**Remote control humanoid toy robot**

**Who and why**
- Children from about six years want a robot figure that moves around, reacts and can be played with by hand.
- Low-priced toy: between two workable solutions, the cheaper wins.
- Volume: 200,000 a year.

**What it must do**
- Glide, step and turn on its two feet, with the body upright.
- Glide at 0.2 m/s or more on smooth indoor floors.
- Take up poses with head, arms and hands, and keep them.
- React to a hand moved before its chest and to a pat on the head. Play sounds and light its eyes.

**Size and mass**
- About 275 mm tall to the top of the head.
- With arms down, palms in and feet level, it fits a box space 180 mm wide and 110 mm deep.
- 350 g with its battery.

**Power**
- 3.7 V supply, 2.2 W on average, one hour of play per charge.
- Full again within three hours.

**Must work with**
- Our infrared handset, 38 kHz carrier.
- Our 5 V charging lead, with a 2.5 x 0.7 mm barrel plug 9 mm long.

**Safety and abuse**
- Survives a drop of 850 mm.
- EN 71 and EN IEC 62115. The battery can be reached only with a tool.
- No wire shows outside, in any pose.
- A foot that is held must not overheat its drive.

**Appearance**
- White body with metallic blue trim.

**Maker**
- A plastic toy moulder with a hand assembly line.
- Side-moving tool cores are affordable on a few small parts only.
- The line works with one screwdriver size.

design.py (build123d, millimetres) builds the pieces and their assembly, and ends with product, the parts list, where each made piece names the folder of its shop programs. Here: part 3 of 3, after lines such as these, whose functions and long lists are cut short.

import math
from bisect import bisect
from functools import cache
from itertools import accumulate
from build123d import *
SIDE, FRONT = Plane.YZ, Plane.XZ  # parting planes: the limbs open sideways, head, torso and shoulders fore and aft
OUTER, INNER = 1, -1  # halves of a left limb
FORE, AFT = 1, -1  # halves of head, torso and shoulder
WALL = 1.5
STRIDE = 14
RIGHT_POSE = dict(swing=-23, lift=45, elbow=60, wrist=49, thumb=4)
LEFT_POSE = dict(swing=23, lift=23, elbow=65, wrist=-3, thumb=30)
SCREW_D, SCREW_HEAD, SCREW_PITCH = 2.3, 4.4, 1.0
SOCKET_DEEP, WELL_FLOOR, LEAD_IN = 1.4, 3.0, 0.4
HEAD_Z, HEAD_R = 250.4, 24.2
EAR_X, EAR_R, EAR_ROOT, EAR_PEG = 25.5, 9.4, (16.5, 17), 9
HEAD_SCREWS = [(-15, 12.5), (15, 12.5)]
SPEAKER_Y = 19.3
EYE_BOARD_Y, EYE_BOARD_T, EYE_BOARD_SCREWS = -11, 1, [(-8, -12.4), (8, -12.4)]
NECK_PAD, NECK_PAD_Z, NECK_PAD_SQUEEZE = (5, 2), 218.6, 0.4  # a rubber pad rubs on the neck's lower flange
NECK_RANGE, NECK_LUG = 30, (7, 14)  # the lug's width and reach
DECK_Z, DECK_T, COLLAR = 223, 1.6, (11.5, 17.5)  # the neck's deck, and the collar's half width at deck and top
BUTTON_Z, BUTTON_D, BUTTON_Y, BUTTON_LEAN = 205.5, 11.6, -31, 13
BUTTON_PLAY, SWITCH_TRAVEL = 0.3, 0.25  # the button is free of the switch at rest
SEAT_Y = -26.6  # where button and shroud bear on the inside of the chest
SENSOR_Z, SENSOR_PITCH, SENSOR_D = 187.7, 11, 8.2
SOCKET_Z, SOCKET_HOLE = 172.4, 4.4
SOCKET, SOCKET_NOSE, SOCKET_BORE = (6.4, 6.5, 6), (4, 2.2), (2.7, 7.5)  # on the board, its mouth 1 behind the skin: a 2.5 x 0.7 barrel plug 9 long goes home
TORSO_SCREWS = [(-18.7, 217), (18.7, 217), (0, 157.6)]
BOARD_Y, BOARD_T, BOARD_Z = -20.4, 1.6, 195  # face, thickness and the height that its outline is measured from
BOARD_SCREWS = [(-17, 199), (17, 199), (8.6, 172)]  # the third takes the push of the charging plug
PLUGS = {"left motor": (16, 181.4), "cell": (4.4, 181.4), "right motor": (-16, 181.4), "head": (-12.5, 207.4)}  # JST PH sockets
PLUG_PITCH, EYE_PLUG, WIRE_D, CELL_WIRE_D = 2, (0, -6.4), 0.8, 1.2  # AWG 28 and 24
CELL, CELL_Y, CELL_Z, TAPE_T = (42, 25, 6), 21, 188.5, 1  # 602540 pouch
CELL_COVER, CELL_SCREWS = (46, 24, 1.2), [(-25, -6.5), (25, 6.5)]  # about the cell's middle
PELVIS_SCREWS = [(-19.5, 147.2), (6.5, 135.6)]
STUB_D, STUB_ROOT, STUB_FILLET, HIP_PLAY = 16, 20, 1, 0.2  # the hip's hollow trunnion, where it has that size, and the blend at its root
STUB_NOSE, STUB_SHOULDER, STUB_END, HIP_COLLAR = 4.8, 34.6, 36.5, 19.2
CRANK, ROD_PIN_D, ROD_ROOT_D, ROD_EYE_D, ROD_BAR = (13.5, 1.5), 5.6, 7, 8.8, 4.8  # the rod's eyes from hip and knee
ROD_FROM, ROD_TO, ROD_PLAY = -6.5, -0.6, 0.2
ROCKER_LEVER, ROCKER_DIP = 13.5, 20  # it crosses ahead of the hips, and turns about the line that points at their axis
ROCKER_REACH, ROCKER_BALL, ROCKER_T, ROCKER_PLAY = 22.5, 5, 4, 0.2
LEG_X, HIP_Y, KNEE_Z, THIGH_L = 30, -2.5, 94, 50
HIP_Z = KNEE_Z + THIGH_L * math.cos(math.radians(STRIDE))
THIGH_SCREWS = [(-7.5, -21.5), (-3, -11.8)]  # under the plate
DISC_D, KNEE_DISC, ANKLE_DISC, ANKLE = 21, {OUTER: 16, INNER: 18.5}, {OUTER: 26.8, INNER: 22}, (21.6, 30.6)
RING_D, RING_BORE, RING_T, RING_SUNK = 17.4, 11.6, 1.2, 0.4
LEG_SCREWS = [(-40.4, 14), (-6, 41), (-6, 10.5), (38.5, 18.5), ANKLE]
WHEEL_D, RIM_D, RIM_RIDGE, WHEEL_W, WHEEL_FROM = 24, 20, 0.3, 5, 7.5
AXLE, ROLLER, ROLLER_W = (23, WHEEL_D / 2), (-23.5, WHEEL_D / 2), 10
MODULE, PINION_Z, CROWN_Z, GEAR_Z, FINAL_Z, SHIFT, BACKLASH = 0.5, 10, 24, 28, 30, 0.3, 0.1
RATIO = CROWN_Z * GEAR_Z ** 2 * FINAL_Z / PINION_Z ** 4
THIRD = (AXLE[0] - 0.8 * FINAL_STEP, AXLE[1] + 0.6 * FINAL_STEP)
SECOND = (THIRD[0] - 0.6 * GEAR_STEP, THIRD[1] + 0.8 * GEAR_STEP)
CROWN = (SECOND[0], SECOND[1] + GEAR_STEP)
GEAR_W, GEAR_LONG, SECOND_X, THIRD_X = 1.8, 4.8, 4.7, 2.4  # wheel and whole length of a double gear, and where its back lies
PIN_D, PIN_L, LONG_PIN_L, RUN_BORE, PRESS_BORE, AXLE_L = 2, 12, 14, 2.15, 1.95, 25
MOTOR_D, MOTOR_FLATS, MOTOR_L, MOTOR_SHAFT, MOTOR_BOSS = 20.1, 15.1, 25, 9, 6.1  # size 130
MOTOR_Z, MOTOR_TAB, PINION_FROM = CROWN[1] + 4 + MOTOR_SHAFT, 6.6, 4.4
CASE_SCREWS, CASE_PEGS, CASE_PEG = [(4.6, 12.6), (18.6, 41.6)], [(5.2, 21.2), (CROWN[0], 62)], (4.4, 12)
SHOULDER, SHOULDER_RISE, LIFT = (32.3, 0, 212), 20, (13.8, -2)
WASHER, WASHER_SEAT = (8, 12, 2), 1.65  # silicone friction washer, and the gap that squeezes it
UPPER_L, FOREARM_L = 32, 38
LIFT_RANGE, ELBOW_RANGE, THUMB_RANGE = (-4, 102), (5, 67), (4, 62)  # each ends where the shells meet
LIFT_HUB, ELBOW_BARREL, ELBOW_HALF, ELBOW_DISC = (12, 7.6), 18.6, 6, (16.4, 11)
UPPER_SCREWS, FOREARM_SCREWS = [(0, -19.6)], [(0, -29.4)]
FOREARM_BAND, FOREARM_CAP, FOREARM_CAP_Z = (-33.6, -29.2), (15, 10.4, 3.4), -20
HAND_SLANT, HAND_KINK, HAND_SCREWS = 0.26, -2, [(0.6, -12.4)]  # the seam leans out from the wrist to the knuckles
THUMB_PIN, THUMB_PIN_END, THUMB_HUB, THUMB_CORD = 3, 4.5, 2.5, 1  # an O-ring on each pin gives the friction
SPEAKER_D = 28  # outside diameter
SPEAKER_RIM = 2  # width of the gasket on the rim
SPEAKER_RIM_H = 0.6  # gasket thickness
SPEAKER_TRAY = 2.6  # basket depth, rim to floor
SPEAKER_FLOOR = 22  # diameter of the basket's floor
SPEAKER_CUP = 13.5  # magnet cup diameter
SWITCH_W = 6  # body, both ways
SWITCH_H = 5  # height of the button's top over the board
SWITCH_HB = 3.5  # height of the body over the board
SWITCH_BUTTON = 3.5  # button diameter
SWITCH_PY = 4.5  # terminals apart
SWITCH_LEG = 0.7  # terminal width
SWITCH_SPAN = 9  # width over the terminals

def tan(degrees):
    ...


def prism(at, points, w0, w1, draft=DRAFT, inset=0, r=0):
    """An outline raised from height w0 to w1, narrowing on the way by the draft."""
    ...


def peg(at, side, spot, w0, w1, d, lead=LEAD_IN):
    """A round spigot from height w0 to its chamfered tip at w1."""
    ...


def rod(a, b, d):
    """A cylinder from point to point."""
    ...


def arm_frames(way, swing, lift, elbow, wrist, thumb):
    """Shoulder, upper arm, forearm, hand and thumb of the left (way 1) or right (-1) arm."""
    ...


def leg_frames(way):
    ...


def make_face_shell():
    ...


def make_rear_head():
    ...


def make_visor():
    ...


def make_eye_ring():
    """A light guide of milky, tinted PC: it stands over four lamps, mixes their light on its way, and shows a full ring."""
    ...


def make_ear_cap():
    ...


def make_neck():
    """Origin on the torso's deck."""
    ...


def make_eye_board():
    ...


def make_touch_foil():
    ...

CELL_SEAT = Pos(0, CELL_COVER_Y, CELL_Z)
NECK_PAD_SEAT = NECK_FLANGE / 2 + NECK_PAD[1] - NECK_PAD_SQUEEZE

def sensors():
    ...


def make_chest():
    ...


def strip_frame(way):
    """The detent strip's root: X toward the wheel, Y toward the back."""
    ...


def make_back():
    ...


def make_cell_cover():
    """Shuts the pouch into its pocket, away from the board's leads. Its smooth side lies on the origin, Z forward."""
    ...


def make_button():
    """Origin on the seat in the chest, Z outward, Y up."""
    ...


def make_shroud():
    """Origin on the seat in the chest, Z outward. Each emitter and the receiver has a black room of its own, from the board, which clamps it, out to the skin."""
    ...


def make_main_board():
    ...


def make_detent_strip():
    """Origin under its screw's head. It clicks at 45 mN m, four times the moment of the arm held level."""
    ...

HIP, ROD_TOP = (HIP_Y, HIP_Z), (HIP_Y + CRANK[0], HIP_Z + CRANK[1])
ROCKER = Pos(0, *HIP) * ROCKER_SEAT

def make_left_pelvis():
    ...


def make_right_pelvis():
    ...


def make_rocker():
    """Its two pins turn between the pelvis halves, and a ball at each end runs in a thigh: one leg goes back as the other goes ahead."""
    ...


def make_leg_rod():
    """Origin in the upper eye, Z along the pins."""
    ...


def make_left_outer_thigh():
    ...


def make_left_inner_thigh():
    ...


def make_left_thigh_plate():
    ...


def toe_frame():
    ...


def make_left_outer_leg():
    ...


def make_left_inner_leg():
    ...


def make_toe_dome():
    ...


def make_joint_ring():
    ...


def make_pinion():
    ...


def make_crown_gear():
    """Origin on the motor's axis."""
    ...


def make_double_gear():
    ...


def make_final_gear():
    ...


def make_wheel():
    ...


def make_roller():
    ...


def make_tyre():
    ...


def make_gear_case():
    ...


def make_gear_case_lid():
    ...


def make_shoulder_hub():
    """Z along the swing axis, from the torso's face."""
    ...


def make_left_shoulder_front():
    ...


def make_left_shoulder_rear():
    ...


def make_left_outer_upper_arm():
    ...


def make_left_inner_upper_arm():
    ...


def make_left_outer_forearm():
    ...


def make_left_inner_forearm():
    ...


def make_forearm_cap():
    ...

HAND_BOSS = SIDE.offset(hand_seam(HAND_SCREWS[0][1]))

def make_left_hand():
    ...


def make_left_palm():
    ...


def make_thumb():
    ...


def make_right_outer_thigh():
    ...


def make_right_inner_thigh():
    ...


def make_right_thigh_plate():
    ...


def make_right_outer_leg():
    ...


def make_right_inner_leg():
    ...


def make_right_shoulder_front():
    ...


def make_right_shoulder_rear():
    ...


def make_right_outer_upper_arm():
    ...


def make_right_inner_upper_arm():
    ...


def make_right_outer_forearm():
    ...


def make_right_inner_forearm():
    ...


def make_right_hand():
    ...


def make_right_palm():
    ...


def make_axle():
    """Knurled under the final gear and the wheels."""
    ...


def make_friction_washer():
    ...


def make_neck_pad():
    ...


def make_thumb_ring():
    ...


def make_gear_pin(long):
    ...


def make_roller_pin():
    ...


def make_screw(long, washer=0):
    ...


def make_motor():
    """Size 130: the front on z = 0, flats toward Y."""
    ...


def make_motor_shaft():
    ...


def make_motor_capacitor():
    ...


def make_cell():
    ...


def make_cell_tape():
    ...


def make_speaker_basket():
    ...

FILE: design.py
def make_speaker_cone():
    a, g, c = SPEAKER_D / 2 - SPEAKER_RIM, -SPEAKER_RIM_H, SPEAKER_CUP * 0.36
    roll, low = 0.07 * SPEAKER_D, -SPEAKER_TRAY + 0.6
    with BuildPart() as cone:
        with BuildSketch(Plane.XZ):  # rim, roll, cone and dome: one curve drawn twice, 0.25 mm apart
            with BuildLine():
                for up in (0, 0.25):
                    Line((a - 0.02, g + up), (a - 0.8, g + up))
                    ThreePointArc((a - 0.8, g + up), (a - 0.8 - roll / 2, g + up + 0.1 * roll), (a - 0.8 - roll, g + up))
                    Line((a - 0.8 - roll, g + up), (c, low + up))
                    ThreePointArc((c, low + up), (c / 2, low + up + 0.19 * c), (0, low + up + 0.25 * c))
                Line((a - 0.02, g), (a - 0.02, g + 0.25))
                Line((0, low + 0.25 * c), (0, low + 0.25 * c + 0.25))
            make_face()
        revolve(axis=Axis.Z)
    return cone.part


def make_speaker_gasket():
    with BuildPart() as gasket:
        Cylinder(SPEAKER_D / 2, SPEAKER_RIM_H, align=(Align.CENTER, Align.CENTER, Align.MAX))
        Cylinder(SPEAKER_D / 2 - SPEAKER_RIM, SPEAKER_RIM_H, align=(Align.CENTER, Align.CENTER, Align.MAX), mode=Mode.SUBTRACT)
    return gasket.part


def make_speaker_terminals():
    wide = (SPEAKER_FLOOR - SPEAKER_CUP) / 2 - 0.6
    with BuildPart() as terminals:
        with Locations((0, -(SPEAKER_FLOOR + SPEAKER_CUP) / 4, -SPEAKER_TRAY - 0.5)):
            Box(SPEAKER_CUP * 0.38, wide, 0.6, align=(Align.CENTER, Align.CENTER, Align.MAX))
        with Locations((-SPEAKER_CUP * 0.1, -(SPEAKER_FLOOR + SPEAKER_CUP) / 4, -SPEAKER_TRAY - 1.1), (SPEAKER_CUP * 0.1, -(SPEAKER_FLOOR + SPEAKER_CUP) / 4, -SPEAKER_TRAY - 1.1)):
            Cylinder(min(wide, SPEAKER_CUP * 0.2) * 0.4, 0.2, align=(Align.CENTER, Align.CENTER, Align.MAX))  # solder
    return terminals.part


def make_switch_body():
    side = SWITCH_W / 2
    leg = [(side - 0.3, 1), (side - 0.3, 1.3), (side + 0.7, 1.3), (side + 0.7, 0.3), (SWITCH_SPAN / 2, 0.3), (SWITCH_SPAN / 2, 0), (side + 0.4, 0), (side + 0.4, 1)]
    with BuildPart() as body:
        with Locations((0, 0, (SWITCH_HB - 0.4) / 2)):
            Box(SWITCH_W, SWITCH_W, SWITCH_HB - 0.4)
        with Locations((0, 0, SWITCH_HB - 0.2)):
            Box(SWITCH_W - 0.3, SWITCH_W - 0.3, 0.4)  # the steel cover
        with Locations(*[(s * 0.38 * SWITCH_W, t * 0.38 * SWITCH_W, SWITCH_HB + 0.1) for s in (-1, 1) for t in (-1, 1)]):
            Cylinder(0.07 * SWITCH_W, 0.2)  # the pegs that rivet it on
        with Locations((0, 0, SWITCH_HB)):
            Cylinder(SWITCH_BUTTON / 2 + 0.1, 2.6, mode=Mode.SUBTRACT)
        for y in (-SWITCH_PY / 2, SWITCH_PY / 2):
            with BuildSketch(Plane.XZ.offset(y)):
                with BuildLine():
                    Polyline(*leg, close=True)
                make_face()
                mirror(about=Plane.YZ)
            extrude(amount=SWITCH_LEG / 2, both=True)
    return body.part


def make_switch_button():
    with BuildPart() as button:
        with Locations((0, 0, SWITCH_HB - 0.8)):
            Cylinder(SWITCH_BUTTON / 2, SWITCH_H - SWITCH_HB + 0.8, align=(Align.CENTER, Align.CENTER, Align.MIN))
        chamfer(button.faces().sort_by(Axis.Z)[-1].edges(), 0.15)
    return button.part


def make_emitter():
    """5 mm lamp, standing on its leads."""
    with BuildPart() as lamp:
        add(rod((0, 0, 2.6), (0, 0, 10.2), 5))
        fillet(lamp.edges().sort_by(Axis.Z)[-1], 2.4)
        add([rod((0, 0, 1.6), (0, 0, 2.6), 5.8), *(rod((x, 0, 0), (x, 0, 1.6), 0.6) for x in (-1.27, 1.27))])
    return lamp.part


def make_receiver():
    """TSOP38238, 5 x 6.95 x 4.8. Its leads leave toward -Y and are bent back under it: OUT at -X, GND, VS at +X."""
    with BuildPart() as receiver:
        add(rod((0, 0, 3), (0, 0, 6), 4))
        fillet(receiver.edges().sort_by(Axis.Z)[-1], 1.9)
        with Locations((0, -1.2, 2.6)):
            Box(5, 6.95, 2.8)
        add([prism(SIDE, [(0.25, 0), (0.25, 0.8), (-5.4, 0.8), (-5.4, 2.2), (-4.6, 2.2), (-4.6, 2.7), (-5.9, 2.7), (-5.9, 0.3), (-0.25, 0.3), (-0.25, 0)], x - 0.25, x + 0.25, 0) for x in (-2.2, 0, 2.2)])
    return receiver.part


def make_charge_socket():
    """Upright, standing on the board, for a 2.5 x 0.7 barrel plug."""
    (wide, high, long), (nose, reach), (hole, deep) = SOCKET, SOCKET_NOSE, SOCKET_BORE
    with BuildPart() as socket:
        Box(wide, high, long, align=(Align.CENTER, Align.CENTER, Align.MIN))
        add(peg(Plane.XY, 1, (0, 0), long, long + reach, nose, 0.2))
        add(rod((0, 0, long + reach), (0, 0, long + reach - deep), hole), mode=Mode.SUBTRACT)
        add(rod((0, 0, 0), (0, 0, long + reach - 1), 0.65))
    return socket.part


# ---------------------------------------------------------------- placing
def on(at, side, spot, w):
    """A place at height w over a spot, Z toward that side."""
    return Plane(at.from_local_coords((*spot, side * w)), x_dir=at.x_dir, z_dir=at.z_dir * side).location


def point(frame, *p):
    return [round(v, 3) for v in (frame * Pos(*p)).position]


def way_of(frame, *d):
    return [round(v, 5) for v in (frame * Pos(*d)).position - frame.position]


def meshed(turn, teeth_a, teeth_b, a, b):
    """The angle at which a wheel at b meshes with the one at a, which stands at turn."""
    line = math.degrees(math.atan2(b[1] - a[1], b[0] - a[0]))
    return line + 180 + 180 / teeth_b - (turn - line) * teeth_a / teeth_b


THIRD_TURN = meshed(0, FINAL_Z, PINION_Z, AXLE, THIRD)
SECOND_TURN = meshed(THIRD_TURN, GEAR_Z, PINION_Z, THIRD, SECOND)
CROWN_TURN = meshed(SECOND_TURN, GEAR_Z, PINION_Z, SECOND, CROWN)
PINION_TURN = 180 / PINION_Z + (CROWN_TURN - 90) * CROWN_Z / PINION_Z
ROCKER_TURN = round(math.degrees(math.asin(ROCKER_LEVER * tan(STRIDE) / ROCKER_REACH)), 1)

SIDES = {"left": 1, "right": -1}
HEAD = Pos(0, 0, HEAD_Z)
SPEAKER = HEAD * on(FRONT, AFT, (0, 0), SPEAKER_Y) * Rot(0, 0, 180)
ARMS = {1: arm_frames(1, **LEFT_POSE), -1: arm_frames(-1, **RIGHT_POSE)}
THIGHS, LEGS = ({way: leg_frames(way)[k] for way in (1, -1)} for k in (0, 1))
MOTORS = {way: LEGS[way] * Plane((0, CROWN[0], MOTOR_Z), x_dir=(0, 1, 0), z_dir=(0, 0, -1)).location for way in (1, -1)}
WHEEL_X = (-WHEEL_FROM - WHEEL_W / 2, WHEEL_FROM + WHEEL_W / 2)


def washer_seats(way):
    """Shoulder lift, elbow and wrist."""
    shoulder, _, forearm_frame, *_ = ARMS[way]
    return [shoulder * on(FRONT, AFT, (way * LIFT[0], LIFT[1]), -LIFT_HUB[1] - WASHER_SEAT), forearm_frame * on(SIDE, -way, (0, 0), -ELBOW_HALF - WASHER_SEAT), forearm_frame * Pos(0, 0, WALL - FOREARM_L)]


if __name__ == "__main__":
    screw, short_screw, hip_screw = make_screw(8), make_screw(7), make_screw(8, 6.2)
    motor, motor_shaft, capacitor, roller_pin, axle, emitter = make_motor(), make_motor_shaft(), make_motor_capacitor(), make_roller_pin(), make_axle(), make_emitter()
    washer, thumb_ring, gear_pin, long_gear_pin = make_friction_washer(), make_thumb_ring(), make_gear_pin(PIN_L), make_gear_pin(LONG_PIN_L)
    L, R, WAYS = ARMS[1], ARMS[-1], (1, -1)
    assembly = Compound(children=[
        make_chest(),  # Chest-1
        make_back(),  # Back-1
        *[on(FRONT, AFT, s, WELL_FLOOR) * screw for s in TORSO_SCREWS],  # Torso screw
        on(FRONT, FORE, (0, BUTTON_Z), -SEAT_Y) * make_button(),  # Button-1
        on(FRONT, FORE, (0, SENSOR_Z), -SEAT_Y) * make_shroud(),  # Sensor shroud-1
        on(FRONT, AFT, (0, BOARD_Z), BOARD_Y) * Rot(0, 0, 180) * make_main_board(),  # Main board-1
        *[on(FRONT, AFT, s, BOARD_Y + BOARD_T) * short_screw for s in BOARD_SCREWS],  # Board screw
        on(FRONT, FORE, (0, BUTTON_Z), -BOARD_Y) * make_switch_body(),  # Switch-1
        on(FRONT, FORE, (0, BUTTON_Z), -BOARD_Y) * make_switch_button(),  # Switch plunger-1
        *[on(FRONT, FORE, s, -BOARD_Y) * emitter for s in sensors()[::2]],  # Infrared emitter
        on(FRONT, FORE, sensors()[1], -BOARD_Y) * Rot(0, 0, 180) * make_receiver(),  # Infrared receiver-1
        on(FRONT, FORE, (0, SOCKET_Z), -BOARD_Y) * make_charge_socket(),  # Charge socket-1
        on(FRONT, AFT, (0, CELL_Z), CELL_Y - TAPE_T / 2) * make_cell_tape(),  # Cell tape-1
        on(FRONT, AFT, (0, CELL_Z), CELL_Y - TAPE_T - CELL[2] / 2) * make_cell(),  # Cell-1
        CELL_SEAT * on(FRONT, FORE, (0, 0), 0) * make_cell_cover(),  # Cell cover-1
        *[CELL_SEAT * on(FRONT, FORE, s, WELL_FLOOR) * short_screw for s in CELL_SCREWS],  # Cell screw
        *[strip_frame(way) * make_detent_strip() for way in WAYS],  # Detent strip
        *[strip_frame(way) * on(FRONT, FORE, (0, 0), 0) * short_screw for way in WAYS],  # Strip screw
        on(FRONT, FORE, (0, NECK_PAD_Z), NECK_PAD_SEAT) * make_neck_pad(),  # Neck pad-1
        Pos(0, 0, DECK_Z) * make_neck(),  # Neck-1
        HEAD * make_face_shell(),  # Face-1
        HEAD * make_rear_head(),  # Rear head-1
        *[HEAD * on(FRONT, AFT, s, WELL_FLOOR) * screw for s in HEAD_SCREWS],  # Head screw
        HEAD * make_visor(),  # Visor-1
        *[HEAD * Rot(0, turn, 0) * make_eye_ring() for turn in (0, 180)],  # Eye ring
        HEAD * on(FRONT, FORE, (0, 0), -EYE_BOARD_Y - EYE_BOARD_T) * make_eye_board(),  # Eye board-1
        *[HEAD * on(FRONT, AFT, s, EYE_BOARD_Y + EYE_BOARD_T) * short_screw for s in EYE_BOARD_SCREWS],  # Eye board screw
        SPEAKER * make_speaker_basket(),  # Speaker basket-1
        SPEAKER * make_speaker_cone(),  # Speaker cone-1
        SPEAKER * make_speaker_gasket(),  # Speaker gasket-1
        SPEAKER * make_speaker_terminals(),  # Speaker terminals-1
        HEAD * make_touch_foil(),  # Touch foil-1
        *[HEAD * on(SIDE, way, (0, 0), EAR_X) * make_ear_cap() for way in WAYS],  # Ear cap
        make_left_pelvis(),  # Left pelvis-1
        make_right_pelvis(),  # Right pelvis-1
        *[on(SIDE, 1, s, WELL_FLOOR) * screw for s in PELVIS_SCREWS],  # Pelvis screw
        ROCKER * Rot(0, 0, -ROCKER_TURN) * make_rocker(),  # Rocker-1
        THIGHS[1] * make_left_outer_thigh(),  # Left outer thigh-1
        THIGHS[1] * make_left_inner_thigh(),  # Left inner thigh-1
        THIGHS[1] * make_left_thigh_plate(),  # Left thigh plate-1
        THIGHS[-1] * make_right_outer_thigh(),  # Right outer thigh-1
        THIGHS[-1] * make_right_inner_thigh(),  # Right inner thigh-1
        THIGHS[-1] * make_right_thigh_plate(),  # Right thigh plate-1
        *[THIGHS[way] * on(SIDE, way, s, WELL_FLOOR) * screw for way in WAYS for s in THIGH_SCREWS],  # Thigh screw
        *[on(SIDE, way, HIP, STUB_END) * hip_screw for way in WAYS],  # Hip screw
        *[on(SIDE, 1, ROD_TOP, way * (LEG_X + (ROD_FROM + ROD_TO) / 2)) * Rot(0, 0, way * STRIDE) * make_leg_rod() for way in WAYS],  # Leg rod
        LEGS[1] * make_left_outer_leg(),  # Left outer leg-1
        LEGS[1] * make_left_inner_leg(),  # Left inner leg-1
        LEGS[-1] * make_right_outer_leg(),  # Right outer leg-1
        LEGS[-1] * make_right_inner_leg(),  # Right inner leg-1
        *[LEGS[way] * on(SIDE, -way, s, WELL_FLOOR) * screw for way in WAYS for s in [*LEG_SCREWS, (0, KNEE_Z)]],  # Leg screw
        *[LEGS[way] * on(SIDE, way, s, face[OUTER] - RING_SUNK) * make_joint_ring() for way in WAYS for s, face in (((0, KNEE_Z), KNEE_DISC), (ANKLE, ANKLE_DISC))],  # Joint ring
        *[LEGS[way] * toe_frame() * make_toe_dome() for way in WAYS],  # Toe dome
        *[LEGS[way] * make_gear_case() for way in WAYS],  # Gear case
        *[LEGS[way] * make_gear_case_lid() for way in WAYS],  # Gear case lid
        *[LEGS[way] * on(SIDE, -1, s, WELL_FLOOR) * short_screw for way in WAYS for s in CASE_SCREWS],  # Case screw
        *[MOTORS[way] * motor for way in WAYS],  # Motor
        *[MOTORS[way] * motor_shaft for way in WAYS],  # Motor shaft
        *[MOTORS[way] * capacitor for way in WAYS],  # Motor capacitor
        *[LEGS[way] * Pos(0, CROWN[0], CROWN[1] + PINION_FROM) * Rot(0, 0, PINION_TURN) * make_pinion() for way in WAYS],  # Pinion
        *[LEGS[way] * on(SIDE, 1, THIRD, -PIN_L / 2) * gear_pin for way in WAYS],  # Gear pin
        *[LEGS[way] * on(SIDE, 1, s, -LONG_PIN_L / 2) * long_gear_pin for way in WAYS for s in (CROWN, SECOND)],  # Long gear pin
        *[LEGS[way] * on(SIDE, 1, CROWN, 0) * Rot(0, 0, CROWN_TURN) * make_crown_gear() for way in WAYS],  # Crown gear
        *[LEGS[way] * on(SIDE, 1, s, x) * Rot(0, 0, turn) * make_double_gear() for way in WAYS for s, x, turn in ((SECOND, SECOND_X, SECOND_TURN), (THIRD, THIRD_X, THIRD_TURN))],  # Double gear
        *[LEGS[way] * on(SIDE, 1, AXLE, 0) * make_final_gear() for way in WAYS],  # Final gear
        *[LEGS[way] * on(SIDE, 1, AXLE, 0) * axle for way in WAYS],  # Axle
        *[LEGS[way] * on(SIDE, 1, AXLE, x) * make_wheel() for way in WAYS for x in WHEEL_X],  # Wheel
        *[LEGS[way] * on(SIDE, 1, AXLE, x) * make_tyre() for way in WAYS for x in WHEEL_X],  # Tyre
        *[LEGS[way] * on(SIDE, 1, ROLLER, -ROLLER_W) * roller_pin for way in WAYS],  # Roller pin
        *[LEGS[way] * on(SIDE, 1, ROLLER, 0) * make_roller() for way in WAYS],  # Roller
        *[ARMS[way][0] * on(SIDE, way, (0, 0), 0) * make_shoulder_hub() for way in WAYS],  # Shoulder hub
        L[0] * make_left_shoulder_front(),  # Left shoulder front-1
        L[0] * make_left_shoulder_rear(),  # Left shoulder rear-1
        R[0] * make_right_shoulder_front(),  # Right shoulder front-1
        R[0] * make_right_shoulder_rear(),  # Right shoulder rear-1
        *[ARMS[way][0] * on(FRONT, AFT, (way * LIFT[0], LIFT[1]), WELL_FLOOR) * screw for way in WAYS],  # Shoulder screw
        L[1] * make_left_outer_upper_arm(),  # Left outer upper arm-1
        L[1] * make_left_inner_upper_arm(),  # Left inner upper arm-1
        R[1] * make_right_outer_upper_arm(),  # Right outer upper arm-1
        R[1] * make_right_inner_upper_arm(),  # Right inner upper arm-1
        *[ARMS[way][1] * on(SIDE, -way, *UPPER_SCREWS, WELL_FLOOR) * screw for way in WAYS],  # Upper arm screw
        L[2] * make_left_outer_forearm(),  # Left outer forearm-1
        L[2] * make_left_inner_forearm(),  # Left inner forearm-1
        R[2] * make_right_outer_forearm(),  # Right outer forearm-1
        R[2] * make_right_inner_forearm(),  # Right inner forearm-1
        *[ARMS[way][2] * on(SIDE, -way, s, WELL_FLOOR) * screw for way in WAYS for s in [(0, 0), *FOREARM_SCREWS]],  # Forearm screw
        *[ARMS[way][2] * on(SIDE, way, (0, FOREARM_CAP_Z), ELBOW_DISC[1] - 0.5) * make_forearm_cap() for way in WAYS],  # Forearm cap
        L[3] * make_left_hand(),  # Left hand-1
        L[3] * make_left_palm(),  # Left palm-1
        R[3] * make_right_hand(),  # Right hand-1
        R[3] * make_right_palm(),  # Right palm-1
        *[ARMS[way][3] * on(SIDE, -way, *HAND_SCREWS, WELL_FLOOR - HAND_BOSS.origin.X) * short_screw for way in WAYS],  # Palm screw
        *[ARMS[way][4] * Rot(0, 0, 90 - 90 * way) * make_thumb() for way in WAYS],  # Thumb
        *[ARMS[way][4] * on(FRONT, side, (0, 0), THUMB_HUB + THUMB_CORD / 2) * thumb_ring for way in WAYS for side in (FORE, AFT)],  # Thumb ring
        *[seat * washer for way in WAYS for seat in washer_seats(way)],  # Friction washer
    ])

    WHITE, BLUE, BLACK, ACETAL = "#f4f4f4 plastic", "#3fb0d0 paint", "black plastic", "acetal (POM)"

    def made(name, finish=WHITE, material="ABS", **more):
        return {name: {"folder": name.lower().replace(" ", "_"), "material": material, "finish": finish, **more}}

    def bought(name, what, material, finish, grams, **more):
        return {name: {"bought": what, "material": material, "finish": finish, "grams": grams, **more}}

    def copies(name, way, each=1):
        """The copies of a piece that belong to one side."""
        return [f"{name}-{k + 1 + each * (way < 0)}" for k in range(each)]

    def put(what, way=None, travel=0):
        return {"put": [what] if isinstance(what, str) else what, **({"from": way, "travel": travel} if way else {})}

    def hinge(name, on_body, moves, at, axis, span=None, now=0, **more):
        return {"name": name, "type": "hinge", "on": on_body, "moves": moves, "at": at, "axis": axis, **({"range": [round(a - now, 1) for a in span]} if span else {}), **more}

    def lead(finish, *through, d=WIRE_D):
        return {"d": d, "finish": finish + " plastic", "through": [list(t) for t in through]}

    def plug(name, place):
        x, z = PLUGS[name]
        return "torso", [x + place * PLUG_PITCH, BOARD_Y + BOARD_T, z], [0, 1, 0]

    MOTOR_NAME, SWITCH_NAME = "small brushed DC motor 130, 3.7 V, 13000 rpm, knurled shaft", "tactile switch 6 x 6 x 5, surface mount, 1.6 N"
    SPEAKER_NAME, speaker = "small loudspeaker 28 x 5, 8 ohm, 0.5 W", [f"Speaker {n}-1" for n in ("basket", "cone", "gasket", "terminals")]
    pieces = {}
    for entry in [
        *map(made, ["Chest", "Back", "Cell cover", "Neck", "Face", "Rear head", "Left pelvis", "Right pelvis"]),
        *(made(f"{side} {name}") for side in ("Left", "Right") for name in ("outer thigh", "inner thigh", "outer leg", "inner leg", "outer upper arm", "inner upper arm", "outer forearm", "inner forearm", "hand", "palm")),
        *(made(f"{side} {name}", BLUE) for side in ("Left", "Right") for name in ("thigh plate", "shoulder front", "shoulder rear")),
        *(made(name, BLUE) for name in ("Ear cap", "Forearm cap", "Toe dome", "Joint ring")),
        made("Sensor shroud", BLACK),
        *(made(name, BLACK, ACETAL) for name in ("Leg rod", "Gear case", "Gear case lid", "Wheel", "Roller")),
        *(made(name, WHITE, ACETAL) for name in ("Shoulder hub", "Rocker", "Pinion", "Crown gear", "Double gear", "Final gear")),
        made("Thumb"), made("Button", "silver paint"), made("Visor", BLACK, "PC"), made("Eye ring", "#45e6f5 plastic", "PC"), made("Detent strip", WHITE, ACETAL, flexible=True),
        made("Tyre", "black rubber", "TPE"), made("Axle", "zinc steel", "cold-heading steel C10C"), made("Main board", "green", "FR4"), made("Eye board", "green", "FR4"),
        *({f"{name} screw": {"bought": "TAPPING 2.3x8"}} for name in ("Torso", "Head", "Pelvis", "Thigh", "Leg", "Shoulder", "Upper arm", "Forearm")),
        *({f"{name} screw": {"bought": "TAPPING 2.3x7"}} for name in ("Board", "Eye board", "Cell", "Case", "Palm", "Strip")),
        {"Gear pin": {"bought": f"ISO2338 {PIN_D}x{PIN_L}"}, "Long gear pin": {"bought": f"ISO2338 {PIN_D}x{LONG_PIN_L}"}, "Roller pin": {"bought": f"ISO2338 {PIN_D}x{2 * ROLLER_W}"}, "Thumb ring": {"bought": f"ORING {THUMB_PIN}x{THUMB_CORD}"}, "Neck pad": {"bought": f"FOOT {NECK_PAD[0]}x{NECK_PAD[1]}"}},
        bought("Friction washer", "silicone washer 8 x 12 x 2, 40 Shore A", "silicone rubber", "grey rubber", 0.15),
        bought("Hip screw", "washer-head screw for plastics 2.3 x 8", "steel", "zinc steel", 0.5, threads=[{"male": True, "d": SCREW_D, "pitch": -SCREW_PITCH, "from": [0, 0, 0], "to": [0, 0, -8]}]),
        bought("Motor", MOTOR_NAME, "steel", "zinc steel", 16.6), bought("Motor shaft", MOTOR_NAME, "steel", "steel", 0.27),
        bought("Motor capacitor", "ceramic suppression capacitor 100 nF 50 V", "ceramic", "#c8862c plastic", 0.1),
        bought("Cell", "lithium pouch cell 602540, 3.7 V, 0.6 Ah, with protection board and 10k thermistor, three leads", "cell in aluminium foil", "aluminium", 12),
        bought("Cell tape", "double-sided foam tape 32 x 19 x 1", "foam", "grey", 0.1),
        bought("Speaker basket", SPEAKER_NAME, "zinc steel", "zinc steel", 5.2), bought("Speaker cone", SPEAKER_NAME, "paper or polyester film", "black", 0.16, flexible=True),
        bought("Speaker gasket", SPEAKER_NAME, "grey board", "grey", 0.08), bought("Speaker terminals", SPEAKER_NAME, "epoxy board with solder pads", "green", 0.03),
        bought("Touch foil", "self-adhesive copper foil 14 x 9", "copper", "copper", 0.1, flexible=True),
        bought("Switch", SWITCH_NAME, "pa6", BLACK, 0.25), bought("Switch plunger", SWITCH_NAME, "pom", "grey plastic", 0.03),
        bought("Infrared emitter", "infrared LED 5 mm, 940 nm, 50 mA", "epoxy", "#23232b plastic", 0.3),
        bought("Infrared receiver", "infrared receiver TSOP38238, 38 kHz, 2.5 to 5.5 V", "epoxy", BLACK, 0.4),
        bought("Charge socket", "DC barrel socket 2.5 x 0.7, upright, through-hole, 12 V 1 A", "pbt", BLACK, 0.4),
    ]:
        pieces |= entry

    X, Y, Z = [1, 0, 0], [0, 1, 0], [0, 0, 1]
    LEFTWARD, RIGHTWARD, AHEAD, BEHIND = X, [-1, 0, 0], [0, -1, 0], Y
    bodies = {
        "left lower leg": [],  # it stays on the floor, and the body rises over it in each step
        "torso": [*(f"{n}-1" for n in ("Chest", "Back", "Sensor shroud", "Main board", "Switch", "Infrared receiver", "Charge socket", "Neck pad", "Cell tape", "Cell", "Cell cover", "Left pelvis", "Right pelvis")), "Torso screw-3", "Board screw-3",
                  *(f"{n}-{k}" for n in ("Torso screw", "Board screw", "Cell screw", "Infrared emitter", "Detent strip", "Strip screw", "Pelvis screw", "Hip screw") for k in (1, 2))],
        "head": ["Neck-1", "Face-1", "Rear head-1", "Visor-1", "Eye board-1", *speaker, "Touch foil-1", *(f"{n}-{k}" for n in ("Head screw", "Eye ring", "Eye board screw", "Ear cap") for k in (1, 2))],
        "button": ["Button-1"], "plunger": ["Switch plunger-1"], "rocker": ["Rocker-1"]}
    joins = [["Visor-1", "Face-1", "glue"], ["Speaker gasket-1", "Rear head-1", "glue"], ["Touch foil-1", "Rear head-1", "glue"],
             ["Neck pad-1", "Chest-1", "glue"], ["Cell tape-1", "Back-1", "glue"], ["Cell-1", "Cell tape-1", "glue"],
             *([n, "Main board-1", "solder"] for n in ("Switch-1", "Infrared emitter-1", "Infrared emitter-2", "Infrared receiver-1", "Charge socket-1"))]
    joints = [hinge("neck", "torso", "head", [0, 0, DECK_Z], Z, (-NECK_RANGE, NECK_RANGE), holds_by=["Neck pad-1", "Neck-1"]),
              *({"name": n, "type": "slide", "on": "torso", "moves": n, "at": [0, SEAT_Y, BUTTON_Z], "axis": Y, "range": [0, SWITCH_TRAVEL + play]} for n, play in (("button", BUTTON_PLAY), ("plunger", 0))),
              hinge("rocker", "torso", "rocker", point(ROCKER, 0, 0, 0), way_of(ROCKER, 0, 0, -1), (-ROCKER_TURN, ROCKER_TURN), ROCKER_TURN)]
    stops = [{"joint": "neck", "at": a, "between": ["Neck-1", "Back-1"]} for a in (-NECK_RANGE, NECK_RANGE)]
    stops += [{"joint": "button", "at": 0, "between": ["Button-1", "Chest-1"]}]
    # The rocker's balls run in slots in the thighs. Ball, pins and hip have 0.1 of play each way, 1.3 degrees of thigh in all; the ratio is the mean over the stride
    # Hips, knees, rods, rocker, rollers and gears are greased
    couples = [{"follows": "rocker", "drive": "right hip", "ratio": -ROCKER_TURN / STRIDE, "between": ["Rocker-1", "Right inner thigh-1"]},
               {"follows": "left hip", "drive": "rocker", "ratio": -STRIDE / ROCKER_TURN, "between": ["Left inner thigh-1", "Rocker-1"]}]
    loops, drives, bends, wheels, order = [], [], [], [], []

    # The one source is the cell: 3.7 V, 0.6 Ah, 0.6 A in the mean, 2 A for a moment, guarded by its protection board, on AWG 24 leads and a 2 A plug.
    # A BQ21040 charges it at 0.28 A from the 5 V socket, only between 0 and 45 C by the cell's thermistor (the third lead), for 10 h at most, and shuts off from 6.6 to 30 V.
    # The controller reads plug and charger: it locks the drives on the cable, and blinks the eyes until the cell is full.
    # An MCP1700 makes 3 V, 50 mA, for controller, sound store, emitters and receiver. Each motor (0.5 A loaded) hangs on one half of a DRV8847, by two leads through the
    # hip's trunnion and the knee. Its 0.22 ohm shunt limits it to 0.68 A; the controller reads the shunt, stops a motor that stays at the limit for 0.5 s, and ramps both
    # over 0.3 s, or the robot rocks on its heels. Five leads through the neck reach the speaker (PAM8302, 0.46 A at the crest), the eye board (25 mA) and the touch foil.
    # The peak is 2 x 0.68 + 0.46 + 0.08 = 1.9 A. Emitters, receiver, shake switch, charge socket and the button's switch sit on the main board.
    # The button pulls the bridges' enable down through a diode, whatever the controller does, and wakes it or puts it to sleep. Asleep, it takes the supply
    # from the receiver and shuts down bridges and amplifier: 10 uA remain, and half a charge lasts three years.
    cables = []
    for colour, end in (("red", 1), ("black", 0), ("white", -1)):
        cables.append(lead(colour, ("torso", [CELL[0] / 2, CELL_Y - 4, CELL_Z - 1 + 2 * end], X), ("torso", [28, 9, CELL_Z - 1.5 + 1.6 * end], AHEAD), ("torso", [16, -2, 185 + 1.6 * end], RIGHTWARD),
                           (*plug("cell", -end)[:2], AHEAD), d=CELL_WIRE_D if end >= 0 else WIRE_D))
    for k, (colour, end, way) in enumerate((("blue", [1.35, SPEAKER_Y - 3.9, -8.9], BEHIND), ("white", [-1.35, SPEAKER_Y - 3.9, -8.9], BEHIND), ("red", [-PLUG_PITCH / 2, EYE_BOARD_Y + EYE_BOARD_T, EYE_PLUG[1]], AHEAD),
                                             ("black", [PLUG_PITCH / 2, EYE_BOARD_Y + EYE_BOARD_T, EYE_PLUG[1]], AHEAD), ("yellow", [0, 6, 21.2], Z))):
        x, y = 2.4 * math.sin(k * 1.26), 2.4 * math.cos(k * 1.26)
        cables.append(lead(colour, plug("head", k - 2), ("torso", [-8 + 1.2 * k, -5, 208], [0.7, 0.7, 0.1]), ("torso", [x, y, DECK_Z - 5], Z), ("head", [x, y, HEAD_Z - 17], Z), ("head", point(HEAD, *end), way)))

    for side, way in SIDES.items():
        Side, pose, (shoulder, upper, lower, hand, thumb), thigh, leg = side.title(), LEFT_POSE if way > 0 else RIGHT_POSE, ARMS[way], THIGHS[way], LEGS[way]
        own, one = lambda name: f"{Side} {name}-1", lambda name: copies(name, way)[0]
        out, inward = [way, 0, 0], [-way, 0, 0]
        pins, doubles, rims, tyres, rings = [one("Gear pin"), *copies("Long gear pin", way, 2)], *(copies(n, way, 2) for n in ("Double gear", "Wheel", "Tyre", "Joint ring"))
        washers, thumb_rings = copies("Friction washer", way, 3), copies("Thumb ring", way, 2)
        bodies |= {f"{side} {name}": group for name, group in {
            "thigh": [own("outer thigh"), own("inner thigh"), own("thigh plate"), *copies("Thigh screw", way, 2)],
            "rod": [one("Leg rod")],
            "lower leg": [own("outer leg"), own("inner leg"), *copies("Leg screw", way, 6), *rings, *pins, *copies("Case screw", way, 2),
                          *map(one, ("Toe dome", "Gear case", "Gear case lid", "Motor", "Motor capacitor", "Roller pin"))],
            "rotor": [one("Motor shaft"), one("Pinion")], "crown gear": [one("Crown gear")], "second gear": doubles[:1], "third gear": doubles[1:],
            "wheel": [one("Axle"), one("Final gear"), *rims, *tyres], "roller": [one("Roller")],
            "shoulder": [one("Shoulder hub"), own("shoulder front"), own("shoulder rear"), one("Shoulder screw"), washers[0]],
            "upper arm": [own("outer upper arm"), own("inner upper arm"), one("Upper arm screw")],
            "forearm": [own("outer forearm"), own("inner forearm"), *copies("Forearm screw", way, 2), one("Forearm cap"), *washers[1:]],
            "hand": [own("hand"), own("palm"), one("Palm screw")], "thumb": [one("Thumb"), *thumb_rings]}.items()}
        joins += [[one("Ear cap"), "Face-1", "glue"], [one("Eye ring"), "Visor-1", "glue"], [own("thigh plate"), own("outer thigh"), "glue"],
                  [one("Toe dome"), own("outer leg"), "glue"], [one("Forearm cap"), own("outer forearm"), "glue"], *([n, own("outer leg"), "glue"] for n in rings),
                  [one("Pinion"), one("Motor shaft"), "press"], [one("Motor capacitor"), one("Motor"), "solder"],
                  *([n, one("Axle"), "press"] for n in (one("Final gear"), *rims)), *([t, w, "press"] for t, w in zip(tyres, rims))]  # the tyres are stretched on
        b = lambda name: f"{side} {name}"
        joints += [
            hinge(b("knee"), *(b("lower leg"), b("thigh"))[::way], point(leg, 0, 0, KNEE_Z), X, (-STRIDE, STRIDE), STRIDE),
            hinge(b("hip"), *(b("thigh"), "torso")[::way], [way * LEG_X, *HIP], X, (-STRIDE, STRIDE), -STRIDE),
            hinge(b("rod"), "torso", b("rod"), [way * (LEG_X + (ROD_FROM + ROD_TO) / 2), *ROD_TOP], X, (-STRIDE, STRIDE), way * STRIDE),
            *(hinge(b(name), b("lower leg"), b(name), point(leg, 0, *s), X) for name, s in (("wheel", AXLE), ("third gear", THIRD), ("second gear", SECOND), ("crown gear", CROWN), ("roller", ROLLER))),
            hinge(b("rotor"), b("lower leg"), b("rotor"), point(MOTORS[way], 0, 0, 0), Z),
            hinge(b("shoulder swing"), "torso", b("shoulder"), point(shoulder, 0, 0, 0), way_of(shoulder, -1, 0, 0), holds_by=[one("Detent strip"), one("Shoulder hub")]),
            hinge(b("shoulder lift"), b("shoulder"), b("upper arm"), point(upper, 0, 0, 0), way_of(upper, 0, -way, 0), LIFT_RANGE, pose["lift"], holds_by=[washers[0], own("outer upper arm")]),
            hinge(b("elbow"), b("upper arm"), b("forearm"), point(lower, 0, 0, 0), way_of(lower, -1, 0, 0), ELBOW_RANGE, pose["elbow"], holds_by=[washers[1], own("outer upper arm")]),
            hinge(b("wrist"), b("forearm"), b("hand"), point(hand, 0, 0, 0), way_of(hand, 0, 0, way), holds_by=[washers[2], own("palm")]),
            hinge(b("thumb"), b("hand"), b("thumb"), point(thumb, 0, 0, 0), way_of(thumb, 0, -way, 0), THUMB_RANGE, pose["thumb"], holds_by=[thumb_rings[1], own("palm")])]
        stops.append({"joint": b("knee"), "at": way * STRIDE - STRIDE, "between": [own("outer thigh"), own("outer leg")]})
        loops.append({"between": [b("rod"), b("lower leg")], "at": point(leg, way * (ROD_FROM + ROD_TO) / 2, CRANK[0], KNEE_Z + CRANK[1]), "axis": X})
        couples += [{"follows": b("third gear"), "drive": b("wheel"), "ratio": -FINAL_Z / PINION_Z, "between": [doubles[1], one("Final gear")]},
                    {"follows": b("second gear"), "drive": b("third gear"), "ratio": -GEAR_Z / PINION_Z, "between": doubles},
                    {"follows": b("crown gear"), "drive": b("second gear"), "ratio": -GEAR_Z / PINION_Z, "between": [one("Crown gear"), doubles[0]]},
                    {"follows": b("rotor"), "drive": b("crown gear"), "ratio": CROWN_Z / PINION_Z, "between": [one("Pinion"), one("Crown gear")]}]
        # 0.7 mN m at 10500 rpm and 0.5 A, and 1.1 at the bridge's limit of 0.68 A; 70% through four stages. The tyres slip at 9 mN m
        drives.append({"joint": b("wheel"), "by": [one("Motor"), one("Motor shaft")], "rated": round(0.0007 * RATIO * 0.7, 3), "peak": round(0.0011 * RATIO * 0.7, 3), "speed": round(10500 * 6 / RATIO, -1), "brake": False})
        wheels += [[b("wheel"), *tyres], [b("roller"), one("Roller")]]
        bends.append([one("Detent strip"), one("Shoulder hub")])
        for colour, end in (("red", 1), ("black", -1)):
            d, down = 0.45 * end, way_of(thigh, 0, 0, -1)
            cables.append(lead(colour, plug(b("motor"), -end / 2), ("torso", [way * 10, -5 + d, 174], [-0.4 * way, 0.2, -0.8]), ("torso", [way * 5, HIP_Y + d, 157], [0, 0, -1]),
                               ("torso", [way * 13, HIP_Y + 2 * d, HIP_Z + d], out), ("torso", [way * 20, HIP_Y, HIP_Z + d], out), ("torso", [way * 26.6, HIP_Y - STUB_D / 2, HIP_Z + d], AHEAD),
                               (b("thigh"), point(thigh, way * (d - 2.6), -13, -9), down), (b("thigh"), point(thigh, way * (d - 2), -13, -26), down), (b("thigh"), point(thigh, way * 1.5, -9.5 + d, -42), down),
                               (b("thigh"), point(thigh, way * 1.5, -8.6 + d, -54), down), (b("lower leg"), point(leg, way * 1.5, -5 + 2 * d, 83.5), [0, 0.9, -0.4]),
                               (b("lower leg"), point(MOTORS[way], end * MOTOR_TAB, 0, -MOTOR_L - 3), [0, 0.7, -0.7])))
        palm_side, rear = way_of(hand, -way, 0, 0), way_of(shoulder, 0, 1, 0)
        order += [
            {"group": b("motor"), "steps": [put([one("Motor"), one("Motor shaft")]), put(one("Pinion"), [0, 0, -1], 8), put(one("Motor capacitor"), Z, 6)]},
            {"group": b("axle"), "steps": [put(one("Axle")), put(one("Final gear"), X, 19)]},
            *({"group": b(f"wheel {k + 1}"), "steps": [put(rims[k]), put(tyres[k], X, 7)]} for k in (0, 1)),
            {"group": b("drive"), "steps": [put(one("Gear case")), put(pins, RIGHTWARD, 14), put("@" + b("motor"), RIGHTWARD, 18), put(doubles[0], RIGHTWARD, 14), put(doubles[1], RIGHTWARD, 14),
                                            put(one("Crown gear"), RIGHTWARD, 14), put("@" + b("axle"), RIGHTWARD, 22), put(one("Gear case lid"), RIGHTWARD, 16), put(copies("Case screw", way, 2), RIGHTWARD, 12),
                                            put("@" + b("wheel 1"), RIGHTWARD, 8), put("@" + b("wheel 2"), X, 8)]},
            {"group": b("thigh"), "steps": [put(own("inner thigh")), put(one("Leg rod"), out, 10), put(own("outer thigh"), out, 6), put(copies("Thigh screw", way, 2), out, 22)]},
            {"group": b("leg"), "steps": [put(own("inner leg")), put("@" + b("thigh"), out, 22), put("@" + b("drive"), out, 16), put(one("Roller pin"), out, 14), put(one("Roller"), out, 18),
                                          put(own("outer leg"), out, 20), put(copies("Leg screw", way, 6), inward, 28), put(rings, out, 4), put(one("Toe dome"), way_of(toe_frame(), 0, 0, 1), 5)]},
            {"group": b("thumb"), "steps": [put(one("Thumb")), *(put(ring, way_of(thumb, 0, y, 0), 3) for ring, y in zip(thumb_rings, (-1, 1)))]},
            {"group": b("hand"), "steps": [put(own("palm")), put("@" + b("thumb"), way_of(hand, way, 0, HAND_SLANT), 30) | {"turn": {"at": point(thumb, 0, 0, 0), "axis": way_of(thumb, 0, -way, 0), "angle": 27 - pose["thumb"]}},
                                           put(own("hand"), way_of(hand, way, 0, 0), 30), put(one("Palm screw"), palm_side, 10), put(washers[2], way_of(hand, 0, 0, 1), 5)]},
            {"group": b("upper arm"), "steps": [put(own("outer upper arm")), put(own("inner upper arm"), way_of(upper, -way, 0, 0), 5), put(one("Upper arm screw"), way_of(upper, -way, 0, 0), 18)]},
            {"group": b("forearm"), "steps": [put(own("outer forearm")), put(washers[1], way_of(lower, -way, 0, 0), 12), put("@" + b("hand"), way_of(lower, -way, 0, 0), 18), put("@" + b("upper arm"), way_of(lower, -way, 0, 0), 14),
                                              put(own("inner forearm"), way_of(lower, -way, 0, 0), 14), put(copies("Forearm screw", way, 2), way_of(lower, -way, 0, 0), 18), put(one("Forearm cap"), way_of(lower, way, 0, 0), 5)]},
            {"group": b("arm"), "steps": [put(own("shoulder front")), put(one("Shoulder hub"), rear, 12), put(washers[0], rear, 14), put("@" + b("forearm"), rear, 16), put(own("shoulder rear"), rear, 14), put(one("Shoulder screw"), rear, 24)]}]

    pair = lambda name: [f"{name}-1", f"{name}-2"]
    order += [
        {"group": "rear head", "steps": [put("Rear head-1"), put(speaker, AHEAD, 24), put("Touch foil-1", [0, -0.7, -0.7], 20)]},
        {"group": "head", "steps": [put("Face-1"), put("Visor-1", BEHIND, 28), put(pair("Eye ring"), AHEAD, 8), put("Eye board-1", BEHIND, 16), put(pair("Eye board screw"), BEHIND, 18), put("Neck-1", BEHIND, 14),
                                    put("@rear head", BEHIND, 18), put(pair("Head screw"), BEHIND, 28), put("Ear cap-1", LEFTWARD, 5), put("Ear cap-2", RIGHTWARD, 5)]},
        # Each leg's plug goes through its trunnion before the pelvis is closed, and the leads are drawn up through the waist as the leg goes on, its knee on the stop
        {"group": "legs", "steps": [put("Right pelvis-1"), put("Rocker-1", LEFTWARD, 28), put("Left pelvis-1", LEFTWARD, 28), put(pair("Pelvis screw"), LEFTWARD, 24),
                                    put("@left leg", LEFTWARD, 28), put("Hip screw-1", LEFTWARD, 20), put("Left thigh plate-1", LEFTWARD, 8),
                                    put("@right leg", RIGHTWARD, 28), put("Hip screw-2", RIGHTWARD, 20), put("Right thigh plate-1", RIGHTWARD, 8)]},
        {"group": "board", "steps": [put("Main board-1"), put(["Switch-1", "Switch plunger-1"], AHEAD, 6), put([*pair("Infrared emitter"), "Infrared receiver-1", "Charge socket-1"], AHEAD, 6)]},
        {"group": "back", "steps": [put("Back-1"), put("Cell tape-1", AHEAD, 26), put("Cell-1", AHEAD, 26), put("Cell cover-1", AHEAD, 20), put(pair("Cell screw"), AHEAD, 20),
                                    put(pair("Detent strip"), AHEAD, 20), put(pair("Strip screw"), AHEAD, 20)]},
        put("Chest-1"), put("Button-1", BEHIND, 36), put("Sensor shroud-1", BEHIND, 36), put("Neck pad-1", BEHIND, 16), put("@board", BEHIND, 34), put([f"Board screw-{k}" for k in (1, 2, 3)], BEHIND, 28),
        put("@legs", BEHIND, 40), put("@head", BEHIND, 30), put("@left arm", BEHIND, 30), put("@right arm", BEHIND, 30), put("@back", BEHIND, 34),
        put([f"Torso screw-{k}" for k in (1, 2, 3)], BEHIND, 36)]

    product = {
        "name": "JJRC R11 remote control humanoid toy robot",
        "yearly": 200000,
        "pieces": pieces, "bodies": bodies, "joins": joins, "joints": joints, "stops": stops, "loops": loops, "couples": couples, "bends": bends, "drives": drives,
        "followers": [{"joint": "plunger", "between": ["Switch plunger-1", "Button-1"], "toward": -1}],
        "rolls": {"along": AHEAD, "wheels": wheels},
        "cables": cables, "order": order,
        "show": [{"move": {"button": BUTTON_PLAY + SWITCH_TRAVEL}, "seconds": 0.2}, {"move": {"button": 0}, "light": True, "seconds": 0.2},
                 {"move": {"roll": 24, "right hip": 2 * STRIDE, "neck": 25, "right shoulder swing": 60, "left shoulder swing": -30}, "seconds": 1},
                 {"move": {"roll": 48, "right hip": 0, "neck": -25, "right shoulder swing": 0, "left shoulder swing": 45, "left elbow": -35, "right elbow": -35}, "seconds": 1},
                 {"move": {"roll": 72, "right hip": 2 * STRIDE, "neck": 0, "right shoulder lift": -40, "left shoulder lift": 25, "left wrist": 90, "right wrist": -45, "right thumb": 40}, "seconds": 1},
                 {"move": {"roll": 84, "right hip": STRIDE, "left shoulder swing": 0, "left shoulder lift": 0, "left elbow": 0, "right elbow": 0}, "seconds": 0.8},
                 {"move": {"roll": 0, "right hip": 0, "right shoulder lift": 0, "left wrist": 0, "right wrist": 0, "right thumb": 0}, "seconds": 1.8}],
        "spec": {"grams": 350, "size": [None, None, 275], "volts": 3.7, "watts": 2.2, "run_hours": 1, "drop_mm": 850},
    }
